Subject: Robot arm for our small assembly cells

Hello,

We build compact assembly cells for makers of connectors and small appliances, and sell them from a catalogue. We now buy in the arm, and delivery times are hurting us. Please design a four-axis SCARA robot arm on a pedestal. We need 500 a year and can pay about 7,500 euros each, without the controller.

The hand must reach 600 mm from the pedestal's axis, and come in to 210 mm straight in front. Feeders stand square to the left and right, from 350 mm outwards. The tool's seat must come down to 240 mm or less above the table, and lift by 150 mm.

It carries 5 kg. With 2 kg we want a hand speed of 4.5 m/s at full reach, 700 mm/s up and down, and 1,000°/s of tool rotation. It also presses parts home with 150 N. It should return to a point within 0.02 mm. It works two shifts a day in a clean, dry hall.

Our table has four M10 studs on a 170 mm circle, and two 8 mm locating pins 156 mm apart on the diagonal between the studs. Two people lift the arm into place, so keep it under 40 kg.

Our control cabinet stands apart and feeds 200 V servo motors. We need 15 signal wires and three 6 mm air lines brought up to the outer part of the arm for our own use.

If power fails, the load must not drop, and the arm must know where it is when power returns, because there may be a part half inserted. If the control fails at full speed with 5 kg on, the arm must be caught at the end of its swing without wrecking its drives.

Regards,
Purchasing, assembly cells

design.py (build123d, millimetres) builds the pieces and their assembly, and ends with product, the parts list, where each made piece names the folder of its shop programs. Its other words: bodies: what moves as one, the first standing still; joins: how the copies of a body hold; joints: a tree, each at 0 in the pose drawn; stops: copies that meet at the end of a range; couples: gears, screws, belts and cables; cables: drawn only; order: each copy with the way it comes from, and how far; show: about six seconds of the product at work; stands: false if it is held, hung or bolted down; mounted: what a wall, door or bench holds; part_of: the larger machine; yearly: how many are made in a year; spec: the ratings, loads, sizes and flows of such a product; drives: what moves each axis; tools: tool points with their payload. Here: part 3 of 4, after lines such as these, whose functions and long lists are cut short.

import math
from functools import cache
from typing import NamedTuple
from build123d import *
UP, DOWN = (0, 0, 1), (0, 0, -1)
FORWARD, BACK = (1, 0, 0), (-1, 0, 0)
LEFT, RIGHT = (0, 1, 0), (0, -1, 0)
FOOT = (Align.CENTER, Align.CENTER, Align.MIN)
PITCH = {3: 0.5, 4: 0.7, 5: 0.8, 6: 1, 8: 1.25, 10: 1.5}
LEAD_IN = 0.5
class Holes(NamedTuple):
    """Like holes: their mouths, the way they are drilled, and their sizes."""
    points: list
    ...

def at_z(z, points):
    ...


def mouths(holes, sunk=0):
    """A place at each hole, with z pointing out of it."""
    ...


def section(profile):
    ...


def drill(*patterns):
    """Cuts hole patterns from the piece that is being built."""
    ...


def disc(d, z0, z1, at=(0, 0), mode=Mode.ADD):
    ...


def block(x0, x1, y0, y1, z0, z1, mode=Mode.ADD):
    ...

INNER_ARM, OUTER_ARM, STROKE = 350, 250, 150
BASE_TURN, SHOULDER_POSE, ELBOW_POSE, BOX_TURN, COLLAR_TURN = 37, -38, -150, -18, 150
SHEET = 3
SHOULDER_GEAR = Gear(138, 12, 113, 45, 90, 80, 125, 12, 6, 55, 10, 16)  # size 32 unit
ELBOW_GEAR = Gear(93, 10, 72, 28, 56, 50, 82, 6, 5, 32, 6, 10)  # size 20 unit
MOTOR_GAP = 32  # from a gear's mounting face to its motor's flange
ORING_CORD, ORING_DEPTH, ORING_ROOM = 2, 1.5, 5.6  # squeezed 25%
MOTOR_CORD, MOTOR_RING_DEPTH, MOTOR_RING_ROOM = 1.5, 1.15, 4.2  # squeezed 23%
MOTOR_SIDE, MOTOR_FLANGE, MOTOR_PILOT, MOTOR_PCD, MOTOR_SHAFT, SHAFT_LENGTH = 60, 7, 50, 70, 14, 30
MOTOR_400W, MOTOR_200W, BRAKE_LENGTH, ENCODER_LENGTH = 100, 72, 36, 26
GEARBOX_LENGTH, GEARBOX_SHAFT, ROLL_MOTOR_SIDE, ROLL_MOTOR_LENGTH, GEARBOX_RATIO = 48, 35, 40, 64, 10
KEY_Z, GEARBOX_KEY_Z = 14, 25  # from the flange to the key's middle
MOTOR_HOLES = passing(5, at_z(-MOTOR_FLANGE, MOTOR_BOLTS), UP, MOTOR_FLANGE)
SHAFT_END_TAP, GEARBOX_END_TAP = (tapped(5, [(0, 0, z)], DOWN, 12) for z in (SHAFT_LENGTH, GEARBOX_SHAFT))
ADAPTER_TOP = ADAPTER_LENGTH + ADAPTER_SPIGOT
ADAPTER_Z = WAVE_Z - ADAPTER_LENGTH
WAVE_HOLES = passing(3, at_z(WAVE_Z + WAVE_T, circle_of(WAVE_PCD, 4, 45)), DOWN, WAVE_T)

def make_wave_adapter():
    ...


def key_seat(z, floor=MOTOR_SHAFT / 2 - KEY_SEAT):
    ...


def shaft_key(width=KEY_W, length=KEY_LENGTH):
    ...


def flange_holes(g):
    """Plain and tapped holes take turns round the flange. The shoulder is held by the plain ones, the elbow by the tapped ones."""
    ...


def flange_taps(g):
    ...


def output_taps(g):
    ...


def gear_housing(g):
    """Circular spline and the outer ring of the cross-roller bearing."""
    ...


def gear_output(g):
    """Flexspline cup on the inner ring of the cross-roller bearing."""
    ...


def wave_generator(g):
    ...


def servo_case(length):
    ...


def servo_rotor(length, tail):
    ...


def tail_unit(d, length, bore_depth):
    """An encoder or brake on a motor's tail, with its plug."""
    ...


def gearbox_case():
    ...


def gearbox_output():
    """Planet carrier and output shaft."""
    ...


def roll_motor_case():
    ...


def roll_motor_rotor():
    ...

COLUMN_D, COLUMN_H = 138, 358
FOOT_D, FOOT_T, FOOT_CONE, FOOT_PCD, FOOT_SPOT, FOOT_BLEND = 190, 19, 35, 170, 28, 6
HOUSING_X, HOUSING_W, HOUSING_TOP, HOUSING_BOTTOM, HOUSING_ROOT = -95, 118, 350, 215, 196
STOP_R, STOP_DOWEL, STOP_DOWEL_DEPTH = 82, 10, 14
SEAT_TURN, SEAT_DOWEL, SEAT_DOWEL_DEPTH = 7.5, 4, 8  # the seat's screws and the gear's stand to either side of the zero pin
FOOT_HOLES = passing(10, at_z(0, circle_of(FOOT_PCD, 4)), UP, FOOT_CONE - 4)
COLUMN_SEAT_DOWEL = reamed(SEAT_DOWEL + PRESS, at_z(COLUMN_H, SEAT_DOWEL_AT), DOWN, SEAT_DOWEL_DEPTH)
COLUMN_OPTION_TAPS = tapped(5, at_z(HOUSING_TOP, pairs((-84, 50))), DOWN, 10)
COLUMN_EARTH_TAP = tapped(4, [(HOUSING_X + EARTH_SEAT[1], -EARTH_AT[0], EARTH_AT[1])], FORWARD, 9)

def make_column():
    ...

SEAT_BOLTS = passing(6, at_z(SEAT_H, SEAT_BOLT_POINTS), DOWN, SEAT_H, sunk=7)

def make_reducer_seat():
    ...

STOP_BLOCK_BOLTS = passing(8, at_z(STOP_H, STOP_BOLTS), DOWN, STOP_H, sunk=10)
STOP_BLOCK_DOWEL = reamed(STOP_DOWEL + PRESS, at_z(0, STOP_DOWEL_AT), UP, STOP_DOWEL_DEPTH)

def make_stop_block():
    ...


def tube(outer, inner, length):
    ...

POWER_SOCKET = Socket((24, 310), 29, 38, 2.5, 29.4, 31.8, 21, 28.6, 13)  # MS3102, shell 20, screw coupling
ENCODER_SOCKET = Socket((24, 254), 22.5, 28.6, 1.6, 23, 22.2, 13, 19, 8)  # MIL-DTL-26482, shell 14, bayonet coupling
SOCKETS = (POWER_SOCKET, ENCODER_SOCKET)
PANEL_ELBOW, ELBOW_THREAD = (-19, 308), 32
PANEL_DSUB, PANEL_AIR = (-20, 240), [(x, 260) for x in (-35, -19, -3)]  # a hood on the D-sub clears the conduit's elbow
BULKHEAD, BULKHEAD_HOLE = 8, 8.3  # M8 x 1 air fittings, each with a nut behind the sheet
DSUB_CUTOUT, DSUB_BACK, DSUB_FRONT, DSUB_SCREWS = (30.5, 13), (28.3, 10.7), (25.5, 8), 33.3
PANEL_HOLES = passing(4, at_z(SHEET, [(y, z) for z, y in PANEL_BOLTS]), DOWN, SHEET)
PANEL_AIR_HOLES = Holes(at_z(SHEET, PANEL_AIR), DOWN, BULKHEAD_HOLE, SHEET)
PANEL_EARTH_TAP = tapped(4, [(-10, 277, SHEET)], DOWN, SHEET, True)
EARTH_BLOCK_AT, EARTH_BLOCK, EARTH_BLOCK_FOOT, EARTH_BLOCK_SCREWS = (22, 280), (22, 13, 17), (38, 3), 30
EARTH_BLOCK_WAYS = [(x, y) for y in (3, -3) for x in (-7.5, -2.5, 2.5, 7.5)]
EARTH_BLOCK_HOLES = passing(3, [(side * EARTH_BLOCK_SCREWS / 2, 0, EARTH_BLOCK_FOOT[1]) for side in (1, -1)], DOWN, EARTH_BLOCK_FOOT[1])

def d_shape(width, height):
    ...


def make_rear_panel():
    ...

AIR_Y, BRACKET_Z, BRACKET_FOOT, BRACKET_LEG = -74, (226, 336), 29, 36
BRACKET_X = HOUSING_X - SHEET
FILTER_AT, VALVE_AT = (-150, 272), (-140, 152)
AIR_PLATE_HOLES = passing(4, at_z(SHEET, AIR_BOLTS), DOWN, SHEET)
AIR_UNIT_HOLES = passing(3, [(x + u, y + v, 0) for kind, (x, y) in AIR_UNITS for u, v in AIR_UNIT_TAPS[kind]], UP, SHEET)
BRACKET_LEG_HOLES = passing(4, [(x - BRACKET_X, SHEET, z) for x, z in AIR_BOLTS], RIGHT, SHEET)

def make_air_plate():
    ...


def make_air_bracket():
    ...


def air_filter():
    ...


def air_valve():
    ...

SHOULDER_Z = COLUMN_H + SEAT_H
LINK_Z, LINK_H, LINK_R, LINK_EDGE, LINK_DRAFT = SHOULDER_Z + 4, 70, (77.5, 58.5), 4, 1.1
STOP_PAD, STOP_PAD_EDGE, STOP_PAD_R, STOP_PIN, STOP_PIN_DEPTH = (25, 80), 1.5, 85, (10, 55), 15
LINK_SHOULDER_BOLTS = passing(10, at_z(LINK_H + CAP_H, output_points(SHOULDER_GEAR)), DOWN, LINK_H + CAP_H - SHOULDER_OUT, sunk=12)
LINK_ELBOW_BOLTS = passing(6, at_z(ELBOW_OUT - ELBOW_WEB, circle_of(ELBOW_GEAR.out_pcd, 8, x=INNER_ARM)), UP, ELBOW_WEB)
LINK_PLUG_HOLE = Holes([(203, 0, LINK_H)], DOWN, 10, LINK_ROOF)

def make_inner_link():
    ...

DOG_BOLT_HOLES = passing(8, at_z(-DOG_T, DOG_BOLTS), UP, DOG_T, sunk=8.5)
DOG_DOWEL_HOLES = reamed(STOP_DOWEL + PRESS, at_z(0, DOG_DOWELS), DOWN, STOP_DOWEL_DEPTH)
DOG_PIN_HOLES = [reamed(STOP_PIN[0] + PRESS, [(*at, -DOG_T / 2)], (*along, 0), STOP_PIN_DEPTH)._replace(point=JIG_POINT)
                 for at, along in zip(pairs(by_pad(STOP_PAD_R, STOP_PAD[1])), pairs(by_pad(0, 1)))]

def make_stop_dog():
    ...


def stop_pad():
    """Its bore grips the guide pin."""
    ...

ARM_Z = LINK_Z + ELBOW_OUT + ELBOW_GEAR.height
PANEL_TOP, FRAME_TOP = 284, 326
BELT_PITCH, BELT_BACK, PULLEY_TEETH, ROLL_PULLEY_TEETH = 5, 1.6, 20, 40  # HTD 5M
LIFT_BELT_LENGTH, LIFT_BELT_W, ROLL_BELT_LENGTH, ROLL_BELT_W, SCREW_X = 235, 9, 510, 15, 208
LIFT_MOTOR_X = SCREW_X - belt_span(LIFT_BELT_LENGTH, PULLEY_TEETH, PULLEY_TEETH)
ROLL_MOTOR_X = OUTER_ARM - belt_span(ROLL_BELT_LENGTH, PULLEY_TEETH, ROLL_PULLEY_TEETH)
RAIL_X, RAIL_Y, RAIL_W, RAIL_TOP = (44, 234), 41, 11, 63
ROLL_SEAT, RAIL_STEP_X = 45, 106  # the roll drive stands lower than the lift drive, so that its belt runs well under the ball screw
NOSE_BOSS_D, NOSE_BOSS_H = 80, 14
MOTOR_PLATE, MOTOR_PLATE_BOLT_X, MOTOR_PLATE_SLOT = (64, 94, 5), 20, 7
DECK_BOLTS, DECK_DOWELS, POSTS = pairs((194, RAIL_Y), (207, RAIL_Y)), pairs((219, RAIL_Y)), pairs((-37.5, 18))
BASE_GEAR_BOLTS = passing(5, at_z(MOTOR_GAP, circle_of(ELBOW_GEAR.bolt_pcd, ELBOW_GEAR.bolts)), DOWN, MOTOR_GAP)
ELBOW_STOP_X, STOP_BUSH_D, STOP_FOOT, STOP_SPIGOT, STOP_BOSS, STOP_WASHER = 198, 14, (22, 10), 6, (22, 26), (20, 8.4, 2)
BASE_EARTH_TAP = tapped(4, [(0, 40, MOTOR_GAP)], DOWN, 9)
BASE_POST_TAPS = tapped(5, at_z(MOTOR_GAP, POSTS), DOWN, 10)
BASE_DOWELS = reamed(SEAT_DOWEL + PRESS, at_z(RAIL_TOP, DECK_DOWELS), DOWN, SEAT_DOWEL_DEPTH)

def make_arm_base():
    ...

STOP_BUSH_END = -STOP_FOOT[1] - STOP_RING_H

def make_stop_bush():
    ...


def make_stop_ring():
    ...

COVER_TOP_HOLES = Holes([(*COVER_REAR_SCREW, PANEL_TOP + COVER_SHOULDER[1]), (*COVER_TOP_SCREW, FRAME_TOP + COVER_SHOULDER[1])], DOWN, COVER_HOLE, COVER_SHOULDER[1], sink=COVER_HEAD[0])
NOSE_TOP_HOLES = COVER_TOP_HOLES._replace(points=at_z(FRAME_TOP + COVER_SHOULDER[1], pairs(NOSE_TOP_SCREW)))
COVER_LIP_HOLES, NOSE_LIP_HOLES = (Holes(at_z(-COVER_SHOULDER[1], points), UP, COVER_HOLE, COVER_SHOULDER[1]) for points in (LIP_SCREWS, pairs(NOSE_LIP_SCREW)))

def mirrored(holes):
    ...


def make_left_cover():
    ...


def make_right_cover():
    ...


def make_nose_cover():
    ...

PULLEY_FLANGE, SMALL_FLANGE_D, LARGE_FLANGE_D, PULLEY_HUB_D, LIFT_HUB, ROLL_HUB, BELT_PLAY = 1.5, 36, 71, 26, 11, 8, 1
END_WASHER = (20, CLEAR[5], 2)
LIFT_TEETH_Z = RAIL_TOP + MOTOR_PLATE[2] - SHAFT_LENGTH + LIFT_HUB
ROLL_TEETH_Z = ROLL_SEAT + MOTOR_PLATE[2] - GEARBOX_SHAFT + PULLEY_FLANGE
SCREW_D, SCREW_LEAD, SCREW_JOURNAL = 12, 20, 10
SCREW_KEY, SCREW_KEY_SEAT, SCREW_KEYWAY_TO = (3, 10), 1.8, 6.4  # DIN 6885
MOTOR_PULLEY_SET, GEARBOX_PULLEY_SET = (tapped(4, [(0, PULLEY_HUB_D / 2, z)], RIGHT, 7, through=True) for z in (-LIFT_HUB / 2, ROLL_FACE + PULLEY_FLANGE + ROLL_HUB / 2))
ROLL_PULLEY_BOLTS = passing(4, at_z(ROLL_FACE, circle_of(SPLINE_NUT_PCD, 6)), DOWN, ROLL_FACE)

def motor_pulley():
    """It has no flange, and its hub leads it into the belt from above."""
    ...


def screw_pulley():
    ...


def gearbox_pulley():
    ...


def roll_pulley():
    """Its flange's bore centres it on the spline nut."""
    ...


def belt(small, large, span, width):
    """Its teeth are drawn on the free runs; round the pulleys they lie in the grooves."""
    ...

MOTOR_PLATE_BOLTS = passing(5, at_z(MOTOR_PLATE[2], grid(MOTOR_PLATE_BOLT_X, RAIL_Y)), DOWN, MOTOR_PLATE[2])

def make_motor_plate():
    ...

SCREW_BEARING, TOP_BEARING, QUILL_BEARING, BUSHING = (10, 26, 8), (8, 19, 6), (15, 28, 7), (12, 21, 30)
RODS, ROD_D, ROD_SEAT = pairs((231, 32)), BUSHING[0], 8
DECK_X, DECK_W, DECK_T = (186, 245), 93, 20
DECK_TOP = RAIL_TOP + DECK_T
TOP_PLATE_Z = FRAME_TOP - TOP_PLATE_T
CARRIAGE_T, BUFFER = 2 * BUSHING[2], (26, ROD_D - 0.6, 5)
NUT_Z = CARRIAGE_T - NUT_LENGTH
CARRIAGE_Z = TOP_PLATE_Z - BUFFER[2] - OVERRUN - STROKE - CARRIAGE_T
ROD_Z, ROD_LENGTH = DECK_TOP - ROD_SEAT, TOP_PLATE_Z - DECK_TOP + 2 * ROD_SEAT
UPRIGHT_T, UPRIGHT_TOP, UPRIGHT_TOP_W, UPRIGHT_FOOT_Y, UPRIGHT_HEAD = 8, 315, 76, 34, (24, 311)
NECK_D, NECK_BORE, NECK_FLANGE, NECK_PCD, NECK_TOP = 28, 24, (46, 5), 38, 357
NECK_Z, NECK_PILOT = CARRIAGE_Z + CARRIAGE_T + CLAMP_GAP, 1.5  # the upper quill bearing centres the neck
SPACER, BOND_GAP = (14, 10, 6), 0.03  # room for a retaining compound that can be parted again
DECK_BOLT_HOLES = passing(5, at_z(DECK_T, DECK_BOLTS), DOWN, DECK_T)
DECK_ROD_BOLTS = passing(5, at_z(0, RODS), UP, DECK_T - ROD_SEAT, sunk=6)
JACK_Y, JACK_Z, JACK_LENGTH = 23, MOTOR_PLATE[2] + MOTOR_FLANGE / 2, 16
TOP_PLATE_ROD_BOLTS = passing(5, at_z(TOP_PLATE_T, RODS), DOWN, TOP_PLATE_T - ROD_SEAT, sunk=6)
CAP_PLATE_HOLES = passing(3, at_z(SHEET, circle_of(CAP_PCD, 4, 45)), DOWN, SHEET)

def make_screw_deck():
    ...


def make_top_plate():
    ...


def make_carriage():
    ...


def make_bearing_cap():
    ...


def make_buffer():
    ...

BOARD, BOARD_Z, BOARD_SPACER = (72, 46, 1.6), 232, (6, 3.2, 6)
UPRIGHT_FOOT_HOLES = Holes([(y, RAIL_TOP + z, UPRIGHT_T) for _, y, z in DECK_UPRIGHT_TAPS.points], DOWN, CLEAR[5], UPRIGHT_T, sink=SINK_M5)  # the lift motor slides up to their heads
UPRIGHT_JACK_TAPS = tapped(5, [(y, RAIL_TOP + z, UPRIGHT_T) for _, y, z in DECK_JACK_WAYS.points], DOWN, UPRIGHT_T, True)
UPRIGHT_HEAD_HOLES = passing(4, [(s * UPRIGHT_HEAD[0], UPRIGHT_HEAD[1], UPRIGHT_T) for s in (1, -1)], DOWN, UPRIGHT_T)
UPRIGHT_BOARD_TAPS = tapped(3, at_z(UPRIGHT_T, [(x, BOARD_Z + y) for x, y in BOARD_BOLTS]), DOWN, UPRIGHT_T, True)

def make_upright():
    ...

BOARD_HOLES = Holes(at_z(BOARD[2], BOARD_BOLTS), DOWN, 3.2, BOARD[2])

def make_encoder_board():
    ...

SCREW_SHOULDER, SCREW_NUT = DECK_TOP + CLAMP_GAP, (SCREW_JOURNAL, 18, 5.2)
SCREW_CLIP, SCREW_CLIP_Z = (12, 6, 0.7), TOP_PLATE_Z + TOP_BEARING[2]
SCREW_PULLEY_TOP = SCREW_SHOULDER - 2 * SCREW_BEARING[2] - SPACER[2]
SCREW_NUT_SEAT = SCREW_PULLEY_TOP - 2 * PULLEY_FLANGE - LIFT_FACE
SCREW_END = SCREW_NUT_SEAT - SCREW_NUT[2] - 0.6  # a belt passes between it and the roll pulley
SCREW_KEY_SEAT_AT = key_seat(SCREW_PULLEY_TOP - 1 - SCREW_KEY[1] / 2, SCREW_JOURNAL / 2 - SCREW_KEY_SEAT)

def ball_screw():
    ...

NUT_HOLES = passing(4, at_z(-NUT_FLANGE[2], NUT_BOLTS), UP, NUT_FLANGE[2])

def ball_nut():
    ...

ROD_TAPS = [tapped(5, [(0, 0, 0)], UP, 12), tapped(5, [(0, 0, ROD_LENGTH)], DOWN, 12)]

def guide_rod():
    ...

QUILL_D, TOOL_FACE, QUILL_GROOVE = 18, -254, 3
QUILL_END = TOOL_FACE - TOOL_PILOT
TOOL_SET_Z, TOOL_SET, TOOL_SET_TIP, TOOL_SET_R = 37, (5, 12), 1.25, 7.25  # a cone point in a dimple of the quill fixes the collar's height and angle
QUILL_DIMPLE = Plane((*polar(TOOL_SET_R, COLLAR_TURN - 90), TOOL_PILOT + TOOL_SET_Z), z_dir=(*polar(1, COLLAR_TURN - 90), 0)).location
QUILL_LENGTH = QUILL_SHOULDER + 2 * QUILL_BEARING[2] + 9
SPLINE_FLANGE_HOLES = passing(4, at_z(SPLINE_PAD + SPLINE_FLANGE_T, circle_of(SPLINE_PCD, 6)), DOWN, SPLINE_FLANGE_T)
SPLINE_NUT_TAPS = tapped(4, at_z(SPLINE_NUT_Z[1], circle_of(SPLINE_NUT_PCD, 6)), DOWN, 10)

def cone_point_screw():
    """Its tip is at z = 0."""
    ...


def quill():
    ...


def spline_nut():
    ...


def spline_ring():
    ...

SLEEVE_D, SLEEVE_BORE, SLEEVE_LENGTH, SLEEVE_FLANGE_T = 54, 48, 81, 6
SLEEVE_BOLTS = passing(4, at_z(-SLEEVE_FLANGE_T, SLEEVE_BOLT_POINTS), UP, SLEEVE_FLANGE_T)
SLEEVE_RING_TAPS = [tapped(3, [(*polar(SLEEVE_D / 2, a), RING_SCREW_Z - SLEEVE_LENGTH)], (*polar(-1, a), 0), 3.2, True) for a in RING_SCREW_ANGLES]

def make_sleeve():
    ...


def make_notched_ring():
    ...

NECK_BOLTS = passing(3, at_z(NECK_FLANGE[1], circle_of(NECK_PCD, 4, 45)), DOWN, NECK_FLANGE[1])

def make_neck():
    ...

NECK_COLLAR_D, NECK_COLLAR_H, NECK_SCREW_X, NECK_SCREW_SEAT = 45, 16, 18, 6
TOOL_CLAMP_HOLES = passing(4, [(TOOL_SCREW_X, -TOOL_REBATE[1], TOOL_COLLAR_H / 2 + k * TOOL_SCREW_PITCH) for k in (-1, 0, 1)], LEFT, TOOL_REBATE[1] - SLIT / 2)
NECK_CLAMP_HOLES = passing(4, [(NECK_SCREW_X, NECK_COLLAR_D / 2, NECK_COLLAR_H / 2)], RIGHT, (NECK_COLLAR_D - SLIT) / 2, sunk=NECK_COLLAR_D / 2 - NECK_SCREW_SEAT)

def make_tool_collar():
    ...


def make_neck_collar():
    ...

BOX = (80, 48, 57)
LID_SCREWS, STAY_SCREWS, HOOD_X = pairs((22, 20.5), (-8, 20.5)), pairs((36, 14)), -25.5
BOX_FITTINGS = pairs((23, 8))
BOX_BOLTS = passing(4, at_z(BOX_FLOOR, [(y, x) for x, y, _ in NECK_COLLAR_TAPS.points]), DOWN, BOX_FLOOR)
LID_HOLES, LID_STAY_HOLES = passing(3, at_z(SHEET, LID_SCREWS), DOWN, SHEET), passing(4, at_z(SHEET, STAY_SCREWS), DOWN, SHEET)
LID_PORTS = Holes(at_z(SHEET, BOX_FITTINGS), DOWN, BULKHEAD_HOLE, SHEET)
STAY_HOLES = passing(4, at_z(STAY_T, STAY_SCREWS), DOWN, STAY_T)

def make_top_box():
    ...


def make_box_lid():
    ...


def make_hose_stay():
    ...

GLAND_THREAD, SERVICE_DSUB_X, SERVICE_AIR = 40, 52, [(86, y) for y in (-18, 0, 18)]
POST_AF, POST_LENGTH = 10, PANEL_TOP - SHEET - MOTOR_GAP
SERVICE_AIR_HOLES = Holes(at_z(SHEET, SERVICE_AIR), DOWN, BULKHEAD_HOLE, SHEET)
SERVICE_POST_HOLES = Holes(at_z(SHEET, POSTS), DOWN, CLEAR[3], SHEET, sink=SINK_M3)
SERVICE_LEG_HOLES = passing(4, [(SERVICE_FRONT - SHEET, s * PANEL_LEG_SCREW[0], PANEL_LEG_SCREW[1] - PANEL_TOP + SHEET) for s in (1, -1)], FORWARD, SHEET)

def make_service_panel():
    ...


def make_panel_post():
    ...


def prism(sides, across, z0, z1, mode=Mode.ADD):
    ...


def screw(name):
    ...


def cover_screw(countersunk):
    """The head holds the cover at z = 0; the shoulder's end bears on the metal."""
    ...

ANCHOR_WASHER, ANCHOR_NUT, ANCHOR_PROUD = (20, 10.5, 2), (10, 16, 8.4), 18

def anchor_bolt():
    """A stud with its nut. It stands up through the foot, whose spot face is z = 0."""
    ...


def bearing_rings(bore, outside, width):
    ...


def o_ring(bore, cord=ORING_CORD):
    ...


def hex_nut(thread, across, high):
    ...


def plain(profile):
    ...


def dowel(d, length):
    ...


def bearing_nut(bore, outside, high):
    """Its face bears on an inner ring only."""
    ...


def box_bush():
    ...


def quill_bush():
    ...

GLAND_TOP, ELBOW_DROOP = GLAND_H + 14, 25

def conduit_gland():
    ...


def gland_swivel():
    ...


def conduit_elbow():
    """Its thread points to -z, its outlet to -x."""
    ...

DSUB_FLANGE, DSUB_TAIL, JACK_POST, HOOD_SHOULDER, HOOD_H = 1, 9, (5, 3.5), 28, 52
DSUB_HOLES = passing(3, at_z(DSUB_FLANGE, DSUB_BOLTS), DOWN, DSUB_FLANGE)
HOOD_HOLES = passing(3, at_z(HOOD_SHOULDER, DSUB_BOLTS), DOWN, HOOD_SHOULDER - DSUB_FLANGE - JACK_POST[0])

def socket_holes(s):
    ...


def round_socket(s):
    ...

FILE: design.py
def dsub_socket():
    with BuildPart() as socket:
        with BuildSketch():
            RectangleRounded(39.1, 12.5, 1)
        extrude(amount=DSUB_FLANGE)
        extrude(d_shape(*DSUB_FRONT), DSUB_FLANGE + 6, dir=UP)
        extrude(d_shape(*DSUB_BACK), 4.5, dir=DOWN)
        block(-10.5, 10.5, -2.5, 2.5, -DSUB_TAIL, 0)  # solder cups
        block(-10, 10, -2.5, 2.5, 5, DSUB_FLANGE + 6, Mode.SUBTRACT)
        drill(DSUB_HOLES)
    return socket.part


def jack_post():
    high, shank = JACK_POST
    with BuildPart() as post:
        prism(6, 4.8, 0, high)
        disc(3, -shank, 0)
        disc(3, 1, high, mode=Mode.SUBTRACT)
    return post.part


def dsub_hood():
    """It lies as its socket does, and stands on the jack posts."""
    foot = DSUB_FLANGE + JACK_POST[0]
    with BuildPart() as hood:
        with BuildSketch(Plane.XY.offset(foot)):
            RectangleRounded(46, 15, 1.5)
        extrude(amount=HOOD_SHOULDER - foot)
        with BuildSketch(Plane.XZ):
            Polygon((-13.5, HOOD_SHOULDER), (13.5, HOOD_SHOULDER), (11, HOOD_H), (-11, HOOD_H), align=None)
        extrude(amount=6.5, both=True)
        for side in (1, -1):  # the two screws that join its shells, and the latch on each flank
            for x in (-7.5, 7.5):
                add(Plane((x, side * 6.5, HOOD_SHOULDER + 5), z_dir=(0, side, 0)).location * screw("ISO7380 M3x5"))
            block(-8, 8, side * 7.5 - 1, side * 7.5 + 1, foot + 4, foot + 10)
        extrude(Pos(0, 0, foot) * d_shape(DSUB_FRONT[0] + 1.4, DSUB_FRONT[1] + 1.2), JACK_POST[0] - 0.5, dir=DOWN)
        extrude(d_shape(DSUB_FRONT[0] + 0.2, DSUB_FRONT[1] + 0.2), DSUB_FLANGE + 6.2, dir=UP, mode=Mode.SUBTRACT)
        drill(HOOD_HOLES)
    return hood.part


def earth_block():
    with BuildPart() as terminals:
        block(-EARTH_BLOCK_FOOT[0] / 2, EARTH_BLOCK_FOOT[0] / 2, -4, 4, 0, EARTH_BLOCK_FOOT[1])
        Box(*EARTH_BLOCK, align=FOOT)
        drill(EARTH_BLOCK_HOLES, Holes(at_z(EARTH_BLOCK[2], EARTH_BLOCK_WAYS), DOWN, 3.2, 8, through=False))
    return terminals.part


class Connector(NamedTuple):
    """A keyed and latching pair of two-row crimp housings. They meet at z = 0, the plug above."""
    poles: int
    pitch: float
    length: float

    @property
    def section(self):
        return (self.poles / 2 + 0.3) * self.pitch, 2.5 * self.pitch


# The conduit's lines end in plugs that pass through its fittings' lock nuts; no two in the column fit each other
POWER_PAIR, ENCODER_PAIR, USER_PAIR = Connector(16, 4.2, 34), Connector(12, 3, 25), Connector(16, 3, 25)


def line_plug(c):
    w, t = c.section
    with BuildPart() as plug:
        block(-w / 2, w / 2, -t / 2, t / 2, 0, c.length / 3)
        block(0.8 - w / 2, w / 2 - 0.8, 0.8 - t / 2, t / 2 - 0.8, -c.length / 3, 0)
        block(-2, 2, t / 2, t / 2 + 2.5, -c.length / 5, c.length / 3)  # latch
    return plug.part


def line_socket(c):
    w, t = c.section
    with BuildPart() as socket:
        block(-w / 2, w / 2, -t / 2, t / 2, -2 * c.length / 3, 0)
        add(line_plug(c), mode=Mode.SUBTRACT)
    return socket.part


BULKHEAD_SHANK, BARB_END = 9, 18


def bulkhead_tail(barb):
    """The thread through the sheet, and the barb for the inner tube."""
    r = barb / 2
    return [(r - 0.4, -BARB_END), (r, -BARB_END), (r + 0.4, 3 - BARB_END), (r, 3 - BARB_END), (r, -BULKHEAD_SHANK), (BULKHEAD / 2, -BULKHEAD_SHANK, LEAD_IN), (BULKHEAD / 2, 0)]


def push_in(d, high, barb):
    with BuildPart() as fitting:
        prism(6, d + 1, 0, 2.8)
        disc(barb - 0.8, 0, 3, mode=Mode.SUBTRACT)
        revolve(section([*bulkhead_tail(barb), (d / 2, 0), (d / 2, high - 3, LEAD_IN), (d / 2 - 0.8, high - 3), (d / 2 - 0.8, high - 1.2),
                         (d / 2 - 0.3, high - 1.2), (d / 2 - 0.3, high), (3.05, high), (3.05, 3), (barb / 2 - 0.4, 3)]), Axis.Z)
    return fitting.part


FITTING_H, NIPPLE_H = 22, 16
# On each earth screw a toothed washer bites the metal, the lug lies on it, and a spring washer keeps the pressure.
EARTH_TEETH, EARTH_LUG, EARTH_SPRING = (8, 4.3, 0.5), (9, 4.3, 1), (9, 4.3, 1)
EARTH_STACK = EARTH_TEETH[2] + EARTH_LUG[2] + EARTH_SPRING[2]
PLUG_PROFILE = [(0, -7), (5.2, -7, 1), (5.2, 0), (7, 0), (7, 1.2, 0.8), (0, 1.2)]


# ---------------------------------------------------------------- Where things stand
FLIP = Rot(180, 0, 0)
BASE = Rot(0, 0, BASE_TURN)
ANCHORS = [BASE * Pos(x, y, FOOT_T) for x, y, _ in FOOT_HOLES.points]
SEAT = BASE * Pos(0, 0, COLUMN_H)
GEAR_1 = BASE * Pos(0, 0, SHOULDER_Z)
MOTOR_1 = GEAR_1 * Pos(0, 0, -MOTOR_GAP) * Rot(0, 0, 90)
HOUSING_1 = GEAR_1 * Rot(0, 0, SEAT_TURN)
STOP = BASE * Pos(0, 0, HOUSING_TOP)
REAR = BASE * Plane((HOUSING_X, 0, 0), x_dir=RIGHT, z_dir=BACK).location
BRACKET = BASE * Pos(BRACKET_X, AIR_Y, 0)
AIR = BASE * Plane((0, AIR_Y, 0), x_dir=FORWARD, z_dir=RIGHT).location
LINK = BASE * Rot(0, 0, SHOULDER_POSE) * Pos(0, 0, LINK_Z)
ARM = LINK * Pos(INNER_ARM, 0, ARM_Z - LINK_Z) * Rot(0, 0, ELBOW_POSE)
GEAR_2 = ARM * FLIP
MOTOR_2 = GEAR_2 * Pos(0, 0, -MOTOR_GAP)
ELBOW_STOP = ARM * Pos(ELBOW_STOP_X, 0, 0)
LIFT_PLATE, ROLL_PLATE = ARM * Pos(LIFT_MOTOR_X, 0, RAIL_TOP), ARM * Pos(ROLL_MOTOR_X, 0, ROLL_SEAT)
MOTOR_3, GEARBOX = (plate * Pos(0, 0, MOTOR_PLATE[2]) * FLIP for plate in (LIFT_PLATE, ROLL_PLATE))
MOTOR_4 = GEARBOX * Pos(0, 0, -GEARBOX_LENGTH)
LIFT_PULLEY, ROLL_DRIVER = ARM * Pos(LIFT_MOTOR_X, 0, LIFT_TEETH_Z), ARM * Pos(ROLL_MOTOR_X, 0, ROLL_TEETH_Z)
END_WASHERS = [MOTOR_3 * Pos(0, 0, SHAFT_LENGTH), GEARBOX * Pos(0, 0, GEARBOX_SHAFT)]
SCREW, NOSE = ARM * Pos(SCREW_X, 0, 0), ARM * Pos(OUTER_ARM, 0, 0)
SCREW_PULLEY, ROLL_PULLEY = SCREW * Pos(0, 0, SCREW_NUT_SEAT + PULLEY_FLANGE), NOSE * Pos(0, 0, ROLL_TEETH_Z)
DECK, TOP_PLATE, CARRIAGE = (ARM * Pos(0, 0, z) for z in (RAIL_TOP, TOP_PLATE_Z, CARRIAGE_Z))
BEARING_CAP, BALL_NUT = SCREW * Pos(0, 0, SCREW_SHOULDER), SCREW * Pos(0, 0, CARRIAGE_Z + NUT_Z)
UPRIGHT = ARM * Plane((DECK_X[0], 0, 0), x_dir=RIGHT, z_dir=BACK).location
BOARD_AT = UPRIGHT * Pos(0, BOARD_Z, UPRIGHT_T + BOARD_SPACER[2])
SERVICE = ARM * Pos(0, 0, PANEL_TOP - SHEET)
SERVICE_DSUB, REAR_DSUB = SERVICE * Pos(SERVICE_DSUB_X, 0, SHEET) * Rot(0, 0, 90), REAR * Pos(*PANEL_DSUB, SHEET)
REAR_SOCKETS, REAR_ELBOW = [REAR * Pos(*s.at, SHEET) for s in SOCKETS], REAR * Pos(*PANEL_ELBOW, SHEET) * Rot(0, 0, ELBOW_DROOP)
EARTH_BLOCK_PLACE = REAR * Pos(*EARTH_BLOCK_AT) * FLIP
GLAND = SERVICE * Pos(0, 0, SHEET)
# Three connectors hang in the column's bore, under its window; the fourth is tied to a post in the outer arm
HANG_R, HANG_Z = 45, 185
POWER_HANG, USER_HANG, ENCODER_HANG = 142, 186, 219
POWER_JOINT, USER_JOINT, ENCODER_JOINT = (BASE * Rot(0, 0, angle) * Pos(HANG_R, 0, HANG_Z) * Rot(0, 0, 90) * Rot(0, turn, 0) for angle, turn in ((POWER_HANG, 0), (USER_HANG, 180), (ENCODER_HANG, 180)))
ARM_JOINT = ARM * Pos(POSTS[1][0], POSTS[1][1] + (POST_AF + USER_PAIR.section[1]) / 2, 200)
SLEEVE, NECK = NOSE * Pos(0, 0, -NOSE_BOSS_H), NOSE * Pos(0, 0, NECK_Z)
QUILL_NUT = NECK * Pos(0, 0, NECK_PILOT)
TOP_BOX = NOSE * Pos(0, 0, NECK_TOP) * Rot(0, 0, BOX_TURN)
NECK_COLLAR, LID = TOP_BOX * Pos(0, 0, -NECK_COLLAR_H) * Rot(0, 0, 90), TOP_BOX * Pos(0, 0, BOX[2])
HOOD, STAY = LID * Pos(HOOD_X, 0, SHEET) * Rot(0, 0, 90), LID * Pos(0, 0, SHEET)
DSUBS = [REAR_DSUB, SERVICE_DSUB, HOOD]
QUILL, TOOL_COLLAR = NOSE * Pos(0, 0, QUILL_END), NOSE * Pos(0, 0, TOOL_FACE) * Rot(0, 0, COLLAR_TURN)
TOOL_UNION = NOSE * Pos(20, -6, TOOL_FACE - 105) * Rot(0, -20, 0)
ADAPTERS = [gear * Pos(0, 0, ADAPTER_Z) for gear in (GEAR_1 * Rot(0, 0, 90), GEAR_2)]
KEYS = [*(motor * key_seat(KEY_Z) for motor in (MOTOR_1, MOTOR_2, MOTOR_3)), GEARBOX * key_seat(GEARBOX_KEY_Z)]


def on(frame, holes, lift=0):
    """Where screws' heads bear at these holes."""
    return [frame * at for at in mouths(holes, holes.bore[1] - lift)]

def behind(frame, holes, lift=0):
    """Where nuts and lugs bear at the far end of these holes."""
    return [at * FLIP for at in on(frame, holes, -holes.depth - lift)]


def set_screw(frame, holes, tip_at, length):
    """Its tip stands on the shaft, at the radius tip_at."""
    return on(frame, holes, tip_at + length - math.hypot(*holes.points[0][:2]))


BULKHEADS = [(REAR, PANEL_AIR_HOLES), (SERVICE, SERVICE_AIR_HOLES), (LID, LID_PORTS)]
EARTH_SEATS = on(BASE, COLUMN_EARTH_TAP) + behind(REAR, PANEL_EARTH_TAP) + on(ARM, BASE_EARTH_TAP)
JACK_POSTS = [p for at in DSUBS for p in on(at, DSUB_HOLES)]
STOP_PADS = [p for holes in DOG_PIN_HOLES for p in on(LINK, holes)]
COVER_SCREWS = {name: [p for holes in (side, mirrored(side), nose) for p in on(ARM, holes)]
                for name, side, nose in (("Cover top screw", COVER_TOP_HOLES, NOSE_TOP_HOLES), ("Cover lip screw", COVER_LIP_HOLES, NOSE_LIP_HOLES))}
STOP_DOWELS = on(STOP, STOP_BLOCK_DOWEL, -STOP_DOWEL_DEPTH) + on(LINK, DOG_DOWEL_HOLES, -STOP_DOWEL_DEPTH)

# name: standard, places. Screws and plain nuts that join metal to metal get medium thread locker. Those in or beside plastic (covers, notched ring, board, air units, sockets,
# earth block, stop ring) go in dry, as it would craze; so do the belts' plate screws, and the earth screws, which have spring washers, and whose seats are kept free of paint.
SCREWS = {
    "Seat screw": ("ISO4762 M6x30", on(SEAT, SEAT_BOLTS)),
    "Shoulder motor screw": ("ISO4762 M5x16", on(MOTOR_1, MOTOR_HOLES)),
    "Shaft end screw": ("ISO4762 M5x12", [at * Pos(0, 0, ADAPTER_TOP) for at in ADAPTERS] + [at * Pos(0, 0, END_WASHER[2]) for at in END_WASHERS]),
    "Shoulder wave screw": ("ISO4762 M3x14", on(GEAR_1, WAVE_HOLES)),
    "Shoulder gear screw": ("ISO4762 M6x25", on(HOUSING_1, flange_holes(SHOULDER_GEAR))),
    "Shoulder screw": ("ISO4762 M10x35", on(LINK, LINK_SHOULDER_BOLTS)),
    "Stop block screw": ("ISO4762 M8x40", on(STOP, STOP_BLOCK_BOLTS)),
    "Stop dog screw": ("ISO4762 M8x35", on(LINK, DOG_BOLT_HOLES)),
    "Blanking screw": ("ISO7380 M5x8", on(BASE, COLUMN_OPTION_TAPS)),
    "Rear panel screw": ("ISO4762 M4x12", [REAR * Pos(x, y, z + SHEET * (x > 0)) for x, y, z in PANEL_HOLES.points]),
    "Earth screw": ("ISO4762 M4x10", on(BASE, COLUMN_EARTH_TAP, EARTH_STACK) + on(REAR, PANEL_EARTH_TAP) + on(ARM, BASE_EARTH_TAP, EARTH_STACK)),
    "Earth block screw": ("ISO4762 M3x6", on(EARTH_BLOCK_PLACE, EARTH_BLOCK_HOLES)),
    "Socket screw": ("ISO7380 M3x6", [p for at, s in zip(REAR_SOCKETS, SOCKETS) for p in on(at, socket_holes(s))]),
    "Air plate screw": ("ISO4762 M4x10", on(AIR, AIR_PLATE_HOLES)),
    "Air unit screw": ("ISO4762 M3x10", on(AIR, AIR_UNIT_HOLES)),
    "Elbow screw": ("ISO4762 M6x20", on(LINK, LINK_ELBOW_BOLTS)),
    "Elbow gear screw": ("ISO4762 M5x40", on(ARM, BASE_GEAR_BOLTS)),
    "Elbow stop screw": ("ISO4762 M8x55", [ELBOW_STOP * Pos(0, 0, STOP_BUSH_END - STOP_WASHER[2]) * FLIP]),
    "Elbow motor screw": ("ISO4762 M5x16", on(MOTOR_2, MOTOR_HOLES)),
    "Elbow wave screw": ("ISO4762 M3x14", on(GEAR_2, WAVE_HOLES)),
    "Spline flange screw": ("ISO4762 M4x12", on(NOSE, SPLINE_FLANGE_HOLES)),
    "Roll pulley screw": ("ISO4762 M4x25", on(ROLL_PULLEY, ROLL_PULLEY_BOLTS)),
    "Sleeve screw": ("ISO7380 M4x12", on(SLEEVE, SLEEVE_BOLTS)),
    "Ring screw": ("ISO7380 M3x5", [p for holes in SLEEVE_RING_TAPS for p in on(SLEEVE, holes)]),
    "Lift motor screw": ("ISO4762 M5x12", on(MOTOR_3, MOTOR_HOLES)),
    "Gearbox screw": ("ISO4762 M5x12", on(GEARBOX, MOTOR_HOLES)),
    "Lift plate screw": ("ISO4762 M5x16", on(LIFT_PLATE, MOTOR_PLATE_BOLTS)),
    "Belt jack screw": (f"ISO4026 M5x{JACK_LENGTH}", behind(UPRIGHT, UPRIGHT_JACK_TAPS, LIFT_MOTOR_X + MOTOR_SIDE / 2 + JACK_LENGTH - DECK_X[0])),
    "Roll plate screw": ("ISO4762 M5x16", on(ROLL_PLATE, MOTOR_PLATE_BOLTS)),
    "Pulley set screw": ("ISO4026 M4x5", set_screw(LIFT_PULLEY, MOTOR_PULLEY_SET, MOTOR_SHAFT / 2, 5) + set_screw(ROLL_DRIVER, GEARBOX_PULLEY_SET, MOTOR_SHAFT / 2, 5)),
    "Deck screw": ("ISO4762 M5x30", on(DECK, DECK_BOLT_HOLES)),
    "Bearing cap screw": ("ISO4762 M3x8", on(BEARING_CAP, CAP_PLATE_HOLES)),
    "Rod foot screw": ("ISO4762 M5x16", on(DECK, DECK_ROD_BOLTS)),
    "Rod head screw": ("ISO4762 M5x14", on(TOP_PLATE, TOP_PLATE_ROD_BOLTS)),
    "Ball nut screw": ("ISO4762 M4x16", on(BALL_NUT, NUT_HOLES)),
    "Upright foot screw": ("ISO10642 M5x16", on(UPRIGHT, UPRIGHT_FOOT_HOLES)),
    "Upright head screw": ("ISO4762 M4x16", on(UPRIGHT, UPRIGHT_HEAD_HOLES)),
    "Board screw": ("ISO4762 M3x14", on(BOARD_AT, BOARD_HOLES)),
    "Neck screw": ("ISO4762 M3x12", on(NECK, NECK_BOLTS)),
    "Panel leg screw": ("ISO4762 M4x10", on(SERVICE, SERVICE_LEG_HOLES)),
    "Post screw": ("ISO10642 M3x10", on(SERVICE, SERVICE_POST_HOLES)),
    "Neck clamp screw": ("ISO4762 M4x16", on(NECK_COLLAR, NECK_CLAMP_HOLES)),
    "Box screw": ("ISO4762 M4x12", on(TOP_BOX, BOX_BOLTS)),
    "Lid screw": ("ISO4762 M3x8", on(LID, LID_HOLES)),
    "Stay screw": ("ISO4762 M4x12", on(STAY, STAY_HOLES)),
    "Hood screw": ("ISO4762 M3x25", on(HOOD, HOOD_HOLES)),
    "Tool clamp screw": ("ISO4762 M4x16", on(TOOL_COLLAR, TOOL_CLAMP_HOLES)),
}


def screws(name):
    standard, places = SCREWS[name]
    return [at * screw(standard) for at in places]


def copies(part, places):
    return [at * part for at in places]


def on_rods(z):
    return [ARM * Pos(x, y, z) for x, y in RODS]


if __name__ == "__main__":
    screw_inner, screw_outer = bearing_rings(*SCREW_BEARING)
    top_inner, top_outer = bearing_rings(*TOP_BEARING)
    quill_inner, quill_outer = bearing_rings(*QUILL_BEARING)
    screw_bearings = [SCREW * Pos(0, 0, SCREW_SHOULDER - k * SCREW_BEARING[2]) for k in (2, 1)]
    quill_bearings = [QUILL_NUT * Pos(0, 0, -k * QUILL_BEARING[2]) for k in (2, 1)]
    encoder, nipple, dsub = tail_unit(56, ENCODER_LENGTH, 14), push_in(9, NIPPLE_H, 4), dsub_socket()
    output_turn = Rot(0, 0, SHOULDER_POSE)
    assembly = Compound(children=[
        BASE * make_column(),  # Column-1
        *copies(tube(*ANCHOR_WASHER), ANCHORS),  # Anchor washer
        *copies(anchor_bolt(), ANCHORS),  # Anchor bolt
        on(BASE, COLUMN_SEAT_DOWEL, -SEAT_DOWEL_DEPTH)[0] * dowel(SEAT_DOWEL, 2 * SEAT_DOWEL_DEPTH),  # Seat dowel-1
        SEAT * make_reducer_seat(),  # Reducer seat-1
        MOTOR_1 * servo_case(MOTOR_400W),  # Shoulder motor-1
        MOTOR_1 * servo_rotor(MOTOR_400W, 12),  # Shoulder rotor-1
        MOTOR_1 * Pos(0, 0, -MOTOR_400W) * encoder,  # Shoulder encoder-1
        *copies(shaft_key(), KEYS),  # Shaft key
        *copies(o_ring(MOTOR_PILOT, MOTOR_CORD), [motor * Pos(0, 0, MOTOR_RING_DEPTH / 2) for motor in (MOTOR_1, MOTOR_2)]),  # Motor O ring
        *copies(make_wave_adapter(), ADAPTERS),  # Wave adapter
        GEAR_1 * wave_generator(SHOULDER_GEAR),  # Shoulder wave generator-1
        HOUSING_1 * gear_housing(SHOULDER_GEAR),  # Shoulder circular spline-1
        GEAR_1 * output_turn * gear_output(SHOULDER_GEAR),  # Shoulder flexspline-1
        GEAR_1 * Pos(0, 0, -ORING_DEPTH / 2) * o_ring(SHOULDER_GEAR.pilot_d),  # Shoulder O ring-1
        STOP * make_stop_block(),  # Stop block-1
        *copies(dowel(STOP_DOWEL, 2 * STOP_DOWEL_DEPTH), STOP_DOWELS),  # Stop dowel
        REAR * make_rear_panel(),  # Rear panel-1
        REAR_ELBOW * conduit_elbow(),  # Conduit elbow-1
        REAR * Pos(*PANEL_ELBOW, -6) * hex_nut(ELBOW_THREAD, 38, 6),  # Elbow lock nut-1
        *copies(tube(*EARTH_TEETH), EARTH_SEATS),  # Earth toothed washer
        *copies(tube(*EARTH_LUG), [at * Pos(0, 0, EARTH_TEETH[2]) for at in EARTH_SEATS]),  # Earth lug
        *copies(tube(*EARTH_SPRING), [at * Pos(0, 0, EARTH_STACK - EARTH_SPRING[2]) for at in EARTH_SEATS]),  # Earth spring washer
        EARTH_SEATS[1] * Pos(0, 0, EARTH_STACK) * hex_nut(4, 7, 3.2),  # Earth nut-1
        EARTH_BLOCK_PLACE * earth_block(),  # Earth block-1
        POWER_JOINT * line_plug(POWER_PAIR),  # Power line plug-1
        POWER_JOINT * line_socket(POWER_PAIR),  # Power line socket-1
        ENCODER_JOINT * line_plug(ENCODER_PAIR),  # Encoder line plug-1
        ENCODER_JOINT * line_socket(ENCODER_PAIR),  # Encoder line socket-1
        *copies(line_plug(USER_PAIR), [USER_JOINT, ARM_JOINT]),  # User line plug
        *copies(line_socket(USER_PAIR), [USER_JOINT, ARM_JOINT]),  # User line socket
        REAR_SOCKETS[0] * round_socket(POWER_SOCKET),  # Round socket-1
        REAR_SOCKETS[1] * round_socket(ENCODER_SOCKET),  # Encoder socket-1
        *copies(dsub, DSUBS),  # Signal socket
        *copies(jack_post(), JACK_POSTS),  # Jack post
        *copies(nipple, on(REAR, PANEL_AIR_HOLES) + on(SERVICE, SERVICE_AIR_HOLES)),  # Air nipple
        *copies(hex_nut(BULKHEAD, 13, 4), [at for sheet in BULKHEADS for at in behind(*sheet)]),  # Bulkhead nut
        BRACKET * make_air_bracket(),  # Air bracket-1
        AIR * make_air_plate(),  # Air plate-1
        *copies(hex_nut(4, 7, 3.2), on(BRACKET, BRACKET_LEG_HOLES)),  # Air plate nut
        AIR * Pos(*FILTER_AT, SHEET) * air_filter(),  # Air filter-1
        AIR * Pos(*VALVE_AT, SHEET) * air_valve(),  # Air valve-1
        LINK * make_inner_link(),  # Inner link-1
        LINK * make_stop_dog(),  # Stop dog-1
        *copies(dowel(*STOP_PIN), [at * Pos(0, 0, -STOP_PIN_DEPTH) for at in STOP_PADS]),  # Stop guide pin
        *copies(stop_pad(), STOP_PADS),  # Stop pad
        on(LINK, LINK_PLUG_HOLE)[0] * plain(PLUG_PROFILE),  # Link plug-1
        ARM * make_arm_base(),  # Arm base-1
        ELBOW_STOP * make_stop_bush(),  # Stop bush-1
        ELBOW_STOP * Pos(0, 0, STOP_BUSH_END) * make_stop_ring(),  # Stop ring-1
        ELBOW_STOP * Pos(0, 0, STOP_BUSH_END) * FLIP * tube(*STOP_WASHER),  # Stop washer-1
        MOTOR_2 * servo_case(MOTOR_200W),  # Elbow motor-1
        MOTOR_2 * servo_rotor(MOTOR_200W, 12),  # Elbow rotor-1
        MOTOR_2 * Pos(0, 0, -MOTOR_200W) * encoder,  # Elbow encoder-1
        GEAR_2 * wave_generator(ELBOW_GEAR),  # Elbow wave generator-1
        GEAR_2 * gear_housing(ELBOW_GEAR),  # Elbow circular spline-1
        GEAR_2 * Rot(0, 0, ELBOW_POSE) * gear_output(ELBOW_GEAR),  # Elbow flexspline-1
        GEAR_2 * Pos(0, 0, -ORING_DEPTH / 2) * o_ring(ELBOW_GEAR.pilot_d),  # Elbow O ring-1
        *copies(make_motor_plate(), [LIFT_PLATE, ROLL_PLATE]),  # Motor plate
        MOTOR_3 * servo_case(MOTOR_200W),  # Lift motor-1
        MOTOR_3 * servo_rotor(MOTOR_200W, BRAKE_LENGTH + 12),  # Lift rotor-1
        MOTOR_3 * Pos(0, 0, -MOTOR_200W) * tail_unit(58, BRAKE_LENGTH, BRAKE_LENGTH),  # Lift brake-1
        MOTOR_3 * Pos(0, 0, -MOTOR_200W - BRAKE_LENGTH) * encoder,  # Lift encoder-1
        GEARBOX * gearbox_case(),  # Roll gearbox-1
        GEARBOX * gearbox_output(),  # Roll planet carrier-1
        MOTOR_4 * roll_motor_case(),  # Roll motor-1
        MOTOR_4 * roll_motor_rotor(),  # Roll rotor-1
        MOTOR_4 * Pos(0, 0, -ROLL_MOTOR_LENGTH) * tail_unit(38, ENCODER_LENGTH, 14),  # Roll encoder-1
        LIFT_PULLEY * motor_pulley(),  # Motor pulley-1
        ROLL_DRIVER * gearbox_pulley(),  # Gearbox pulley-1
        *copies(tube(*END_WASHER), END_WASHERS),  # Shaft end washer
        SCREW_PULLEY * screw_pulley(),  # Screw pulley-1
        ROLL_PULLEY * roll_pulley(),  # Roll pulley-1
        LIFT_PULLEY * Pos(0, 0, BELT_PLAY) * belt(PULLEY_TEETH, PULLEY_TEETH, SCREW_X - LIFT_MOTOR_X, LIFT_BELT_W),  # Lift belt-1
        ROLL_DRIVER * Pos(0, 0, BELT_PLAY) * belt(PULLEY_TEETH, ROLL_PULLEY_TEETH, OUTER_ARM - ROLL_MOTOR_X, ROLL_BELT_W),  # Roll belt-1
        DECK * make_screw_deck(),  # Screw deck-1
        *copies(dowel(SEAT_DOWEL, 2 * SEAT_DOWEL_DEPTH), on(ARM, BASE_DOWELS, -SEAT_DOWEL_DEPTH)),  # Deck dowel
        *copies(screw_outer, screw_bearings),  # Screw bearing outer
        *copies(screw_inner, screw_bearings),  # Screw bearing inner
        BEARING_CAP * make_bearing_cap(),  # Bearing cap-1
        SCREW * ball_screw(),  # Ball screw-1
        BALL_NUT * ball_nut(),  # Ball nut-1
        SCREW * Pos(0, 0, SCREW_PULLEY_TOP) * tube(*SPACER),  # Screw spacer-1
        SCREW * SCREW_KEY_SEAT_AT * shaft_key(*SCREW_KEY),  # Screw key-1
        SCREW * Pos(0, 0, SCREW_NUT_SEAT) * FLIP * bearing_nut(*SCREW_NUT),  # Screw lock nut-1
        SCREW * Pos(0, 0, SCREW_CLIP_Z) * tube(*SCREW_CLIP),  # Screw clip-1
        *copies(guide_rod(), on_rods(ROD_Z)),  # Guide rod
        *copies(make_buffer(), on_rods(DECK_TOP) + on_rods(TOP_PLATE_Z - BUFFER[2])),  # Buffer
        CARRIAGE * make_carriage(),  # Carriage-1
        *copies(tube(BUSHING[1], BUSHING[0] + 0.03, BUSHING[2]), on_rods(CARRIAGE_Z) + on_rods(CARRIAGE_Z + BUSHING[2])),  # Ball bushing
        *copies(quill_outer, quill_bearings),  # Quill bearing outer
        *copies(quill_inner, quill_bearings),  # Quill bearing inner
        TOP_PLATE * make_top_plate(),  # Top plate-1
        SCREW * Pos(0, 0, TOP_PLATE_Z) * top_outer,  # Top bearing outer-1
        SCREW * Pos(0, 0, TOP_PLATE_Z) * top_inner,  # Top bearing inner-1
        UPRIGHT * make_upright(),  # Upright-1
        *copies(tube(*BOARD_SPACER), on(UPRIGHT, UPRIGHT_BOARD_TAPS)),  # Board spacer
        BOARD_AT * make_encoder_board(),  # Encoder board-1
        NOSE * spline_ring(),  # Spline outer ring-1
        NOSE * spline_nut(),  # Spline nut-1
        QUILL * quill(),  # Quill-1
        QUILL_NUT * bearing_nut(QUILL_BEARING[0], 25, 7),  # Quill lock nut-1
        QUILL * Pos(0, 0, QUILL_LENGTH) * quill_bush(),  # Quill bush-1
        TOOL_COLLAR * make_tool_collar(),  # Tool collar-1
        QUILL * QUILL_DIMPLE * cone_point_screw(),  # Tool set screw-1
        SLEEVE * make_sleeve(),  # Sleeve-1
        SLEEVE * Pos(0, 0, -SLEEVE_LENGTH) * make_notched_ring(),  # Notched ring-1
        NECK * make_neck(),  # Neck-1
        NECK_COLLAR * make_neck_collar(),  # Neck collar-1
        TOP_BOX * make_top_box(),  # Top box-1
        TOP_BOX * box_bush(),  # Box bush-1
        LID * make_box_lid(),  # Box lid-1
        STAY * make_hose_stay(),  # Hose stay-1
        HOOD * dsub_hood(),  # Signal plug-1
        *copies(push_in(12, FITTING_H, 2), [STAY * Pos(*p) for p in BOX_FITTINGS]),  # Box fitting
        *copies(plain([(0, -20), (2.5, -20, 0.6), (2.5, 0), (0, 0)]), on(ARM, BASE_POST_TAPS, 11)),  # Post stud
        *copies(make_panel_post(), [ARM * Pos(x, y, MOTOR_GAP) for x, y in POSTS]),  # Panel post
        SERVICE * make_service_panel(),  # Service panel-1
        GLAND * conduit_gland(),  # Conduit gland-1
        GLAND * gland_swivel(),  # Gland swivel-1
        SERVICE * Pos(0, 0, -7) * hex_nut(GLAND_THREAD, 48, 7),  # Gland lock nut-1
        ARM * make_left_cover(),  # Left cover-1
        ARM * make_right_cover(),  # Right cover-1
        ARM * make_nose_cover(),  # Nose cover-1
        *screws("Seat screw"),  # Seat screw
        *screws("Shoulder motor screw"),  # Shoulder motor screw
        *screws("Shaft end screw"),  # Shaft end screw
        *screws("Shoulder wave screw"),  # Shoulder wave screw
        *screws("Shoulder gear screw"),  # Shoulder gear screw
        *screws("Shoulder screw"),  # Shoulder screw
        *screws("Stop block screw"),  # Stop block screw
        *screws("Stop dog screw"),  # Stop dog screw
        *screws("Blanking screw"),  # Blanking screw
        *screws("Rear panel screw"),  # Rear panel screw
        *screws("Earth screw"),  # Earth screw
        *screws("Earth block screw"),  # Earth block screw
        *screws("Socket screw"),  # Socket screw
        *screws("Air plate screw"),  # Air plate screw
        *screws("Air unit screw"),  # Air unit screw
        *screws("Elbow screw"),  # Elbow screw
        *screws("Elbow gear screw"),  # Elbow gear screw
        *screws("Elbow stop screw"),  # Elbow stop screw
        *screws("Elbow motor screw"),  # Elbow motor screw
        *screws("Elbow wave screw"),  # Elbow wave screw
        *screws("Spline flange screw"),  # Spline flange screw
        *screws("Roll pulley screw"),  # Roll pulley screw
        *screws("Sleeve screw"),  # Sleeve screw
        *screws("Ring screw"),  # Ring screw
        *screws("Lift motor screw"),  # Lift motor screw
        *screws("Gearbox screw"),  # Gearbox screw
        *screws("Lift plate screw"),  # Lift plate screw
        *screws("Belt jack screw"),  # Belt jack screw
        *screws("Roll plate screw"),  # Roll plate screw
        *screws("Pulley set screw"),  # Pulley set screw
        *screws("Deck screw"),  # Deck screw
        *screws("Bearing cap screw"),  # Bearing cap screw
        *screws("Rod foot screw"),  # Rod foot screw
        *screws("Rod head screw"),  # Rod head screw
        *screws("Ball nut screw"),  # Ball nut screw
        *screws("Upright foot screw"),  # Upright foot screw
        *screws("Upright head screw"),  # Upright head screw
        *screws("Board screw"),  # Board screw
        *screws("Neck screw"),  # Neck screw
        *screws("Panel leg screw"),  # Panel leg screw
        *screws("Post screw"),  # Post screw
        *copies(cover_screw(True), COVER_SCREWS["Cover top screw"]),  # Cover top screw
        *copies(cover_screw(False), COVER_SCREWS["Cover lip screw"]),  # Cover lip screw
        *screws("Neck clamp screw"),  # Neck clamp screw
        *screws("Box screw"),  # Box screw
        *screws("Lid screw"),  # Lid screw
        *screws("Stay screw"),  # Stay screw
        *screws("Hood screw"),  # Hood screw
        *screws("Tool clamp screw"),  # Tool clamp screw
    ])

# ---------------------------------------------------------------- The product
PAINT, COVER_COLOUR = "#c6c8c8 paint", "#c4c8c8 plastic"


def made(folder, material, finish):
    return {"folder": folder, "material": material, "finish": finish}


def threads(*patterns):
    return [{"male": False, "d": h.d, "pitch": h.pitch, "from": list(p), "to": list(Vector(p) + Vector(h.way) * h.depth)} for h in patterns for p in h.points]


def thread(d, pitch, z0, z1, male=True):
    return [{"male": male, "d": d, "pitch": pitch, "from": [0, 0, z0], "to": [0, 0, z1]}]


def bought(name, grams, finish="steel", material="steel", tapping=()):
    return {"bought": name, "grams": grams, "finish": finish, "material": material, **({"threads": tapping} if tapping else {})}


def screw_places(name):
    return COVER_SCREWS.get(name) or SCREWS[name][1]


def every(name, count=None):
    return [f"{name}-{k + 1}" for k in range(count or len(screw_places(name)))]


def one(*names):
    return [f"{name}-1" for name in names]


def spot(frame, *point):
    return list((frame * Pos(*point)).position)


def way(frame, direction):
    return list(Vector(spot(frame, *direction)) - frame.position)


SERVO_1 = "AC servo motor 400 W 200 V 1.27 N m with shaft seal and absolute encoder"
SERVO_2 = "AC servo motor 200 W 200 V 0.64 N m with shaft seal and absolute encoder"
SERVO_3 = "AC servo motor 200 W 200 V 0.64 N m with 24 V spring-applied brake and absolute encoder"
SERVO_4 = "AC servo motor 100 W 200 V 0.32 N m with planetary gearbox 10:1 and absolute encoder"
WAVE_1, WAVE_2 = (f"strain wave reducer size {size}, 80:1, with cross-roller bearing" for size in (32, 20))
# Their makers machine the ends of the screw and the quill to order; the spline nut has the outside of a size 20.
BALL_SCREW, BALL_SPLINE = "ball screw 12 x 20, ground, with flanged nut", "ball spline 18, hollow, with rotary nut"
PAIRED_BEARINGS = {"Screw": ("7000 A, 10 x 26 x 8", 19), "Quill": ("7902 A, 15 x 28 x 7", 16)}  # preloaded when both rings are clamped
BULKHEAD_THREAD = thread(BULKHEAD, 1, 0, -BULKHEAD_SHANK)
SWIVEL_GLAND = "swivel conduit gland M40 x 1.5 with cable strain relief"
LINE_PAIRS = {"Power": (POWER_PAIR, "600 V 9 A", 6), "Encoder": (ENCODER_PAIR, "250 V 5 A", 2), "User": (USER_PAIR, "250 V 5 A", 2.5)}

# The three castings are A356-T6; their solution treatment and ageing before machining is no step of its own here
PIECES = {
    "Column": made("column", "aluminium A356", PAINT),
    "Reducer seat": made("reducer_seat", "aluminium 6061-T6", "black paint"),
    "Wave adapter": made("wave_adapter", "steel C45", "blackened steel"),
    "Stop block": made("stop_block", "mild steel S235", "blackened steel"),
    "Stop bush": made("stop_bush", "steel C45", "blackened steel"),
    "Stop dog": made("stop_dog", "aluminium 6061-T6", "black aluminium"),
    "Rear panel": made("rear_panel", "steel DC01", "black paint"),
    "Air bracket": made("air_bracket", "steel DC01", "zinc steel"),
    "Air plate": made("air_plate", "steel DC01", "#b9ab88 paint"),
    "Inner link": made("inner_link", "aluminium A356", PAINT),
    "Arm base": made("arm_base", "aluminium A356", "aluminium"),
    "Motor plate": made("motor_plate", "mild steel S235", "zinc steel"),
    "Screw deck": made("screw_deck", "aluminium 6061-T6", "aluminium"),
    "Bearing cap": made("bearing_cap", "steel DC01", "zinc steel"),
    "Buffer": made("buffer", "rubber NBR", "black rubber"),
    "Carriage": made("carriage", "aluminium 6061-T6", "aluminium"),
    "Top plate": made("top_plate", "aluminium 6061-T6", "aluminium"),
    "Upright": made("upright", "aluminium 5052-H32", "aluminium"),
    "Encoder board": made("encoder_board", "FR4", "green plastic"),
    "Tool collar": made("tool_collar", "free-cutting steel 11SMnPb30", "nickel"),
    "Sleeve": made("sleeve", "aluminium 6061-T6", "aluminium"),
    "Notched ring": made("notched_ring", "acetal (POM)", "#ecead8 plastic"),
    "Neck": made("neck", "aluminium 6061-T6", "aluminium"),
    "Neck collar": made("neck_collar", "aluminium 6061-T6", "aluminium"),
    "Top box": made("top_box", "aluminium 6061-T6", PAINT),
    "Box lid": made("box_lid", "steel DC01", PAINT),
    "Hose stay": made("hose_stay", "structural steel S355", PAINT),
    "Panel post": made("panel_post", "aluminium 6061-T6", "aluminium"),
    "Service panel": made("service_panel", "steel DC01", "zinc steel"),
    "Left cover": made("left_cover", "ABS", COVER_COLOUR),
    "Right cover": made("right_cover", "ABS", COVER_COLOUR),
    "Nose cover": made("nose_cover", "ABS", COVER_COLOUR),
    "Stop ring": made("stop_ring", "TPU", "black rubber"),
    "Shoulder motor": bought(SERVO_1, 1200, "black paint"),
    "Shoulder rotor": bought(SERVO_1, 450, tapping=threads(SHAFT_END_TAP)),
    "Shoulder encoder": bought(SERVO_1, 110, "red plastic"),
    "Elbow motor": bought(SERVO_2, 780, "black paint"),
    "Elbow rotor": bought(SERVO_2, 300, tapping=threads(SHAFT_END_TAP)),
    "Elbow encoder": bought(SERVO_2, 110, "red plastic"),
    "Lift motor": bought(SERVO_3, 780, "black paint"),
    "Lift rotor": bought(SERVO_3, 320, tapping=threads(SHAFT_END_TAP)),
    "Lift brake": bought(SERVO_3, 420, "dark grey paint"),
    "Lift encoder": bought(SERVO_3, 110, "red plastic"),
    "Roll gearbox": bought(SERVO_4, 420, "aluminium"),
    "Roll planet carrier": bought(SERVO_4, 300, tapping=threads(GEARBOX_END_TAP)),
    "Roll motor": bought(SERVO_4, 340, "black paint"),
    "Roll rotor": bought(SERVO_4, 100),
    "Roll encoder": bought(SERVO_4, 60, "red plastic"),
    "Shoulder circular spline": bought(WAVE_1, 2050, "blackened steel"),
    "Shoulder flexspline": bought(WAVE_1, 850, tapping=threads(output_taps(SHOULDER_GEAR))),
    "Shoulder wave generator": bought(WAVE_1, 290),
    "Elbow circular spline": bought(WAVE_2, 660, "blackened steel", tapping=threads(flange_taps(ELBOW_GEAR))),
    "Elbow flexspline": bought(WAVE_2, 220, tapping=threads(output_taps(ELBOW_GEAR))),
    "Elbow wave generator": bought(WAVE_2, 100),
    "Shoulder O ring": {"bought": "ORING 90x2"},
    "Elbow O ring": {"bought": "ORING 56x2"},
    "Motor O ring": {"bought": "ORING 50x1.5"},
    "Shaft key": bought("parallel key DIN 6885 A 5 x 5 x 16", 3),
    "Screw key": bought("parallel key DIN 6885 A 3 x 3 x 10", 0.7),
    "Shaft end washer": bought("shaft end washer 20 x 5.5 x 2", 4.5, "zinc steel"),
    "Motor pulley": bought("timing pulley HTD 20-5M-09, no flange, bore 14 H7 with keyway", 24, "aluminium", "aluminium", threads(MOTOR_PULLEY_SET)),
    "Gearbox pulley": bought("timing pulley HTD 20-5M-15, two flanges, bore 14 H7 with keyway", 35, "aluminium", "aluminium", threads(GEARBOX_PULLEY_SET)),
    "Screw pulley": bought("timing pulley HTD 20-5M-09, two flanges, bore 10 H7 with keyway", 68),
    "Roll pulley": bought("timing pulley HTD 40-5M-15, one flange, bored and drilled to order", 122, "aluminium", "aluminium"),
    "Ball screw": bought(BALL_SCREW, 235, tapping=thread(SCREW_JOURNAL, 0.75, SCREW_END, SCREW_NUT_SEAT + 1)),
    "Ball nut": bought(BALL_SCREW, 200),
    "Spline outer ring": bought(BALL_SPLINE, 330),
    "Spline nut": bought(BALL_SPLINE, 420, tapping=threads(SPLINE_NUT_TAPS)),
    "Quill": bought(BALL_SPLINE, 550, tapping=thread(QUILL_BEARING[0], 1, QUILL_LENGTH - 9, QUILL_LENGTH)),
    "Quill lock nut": bought("self-locking bearing nut M15 x 1, 25 x 7", 15, tapping=thread(QUILL_BEARING[0], 1, 0, 7, False)),
    "Quill bush": bought("cable bush 10 for 8.5 mm, with strain relief", 0.6, "black rubber", "rubber"),
    "Box bush": bought("cable grommet 20 for 3 x 3 mm, with strain relief", 3, "black rubber", "rubber"),
    "Tool set screw": bought("cone point set screw ISO 4027 M5 x 12", 1.2, tapping=thread(TOOL_SET[0], PITCH[TOOL_SET[0]], 2, TOOL_SET[1])),
    "Screw lock nut": bought("self-locking bearing nut M10 x 0.75, 18 x 5.2", 5, tapping=thread(SCREW_JOURNAL, 0.75, 0, SCREW_NUT[2], False)),
    "Screw clip": {"bought": "DIN6799 6"},
    "Screw spacer": bought("bearing spacer 10 x 14 x 6, ground", 3.5),
    "Guide rod": bought("linear shaft 12 g6 x 240, hardened, ends tapped M5", 210, "chrome", tapping=threads(*ROD_TAPS)),
    "Ball bushing": bought("linear ball bushing LM12UU", 32),
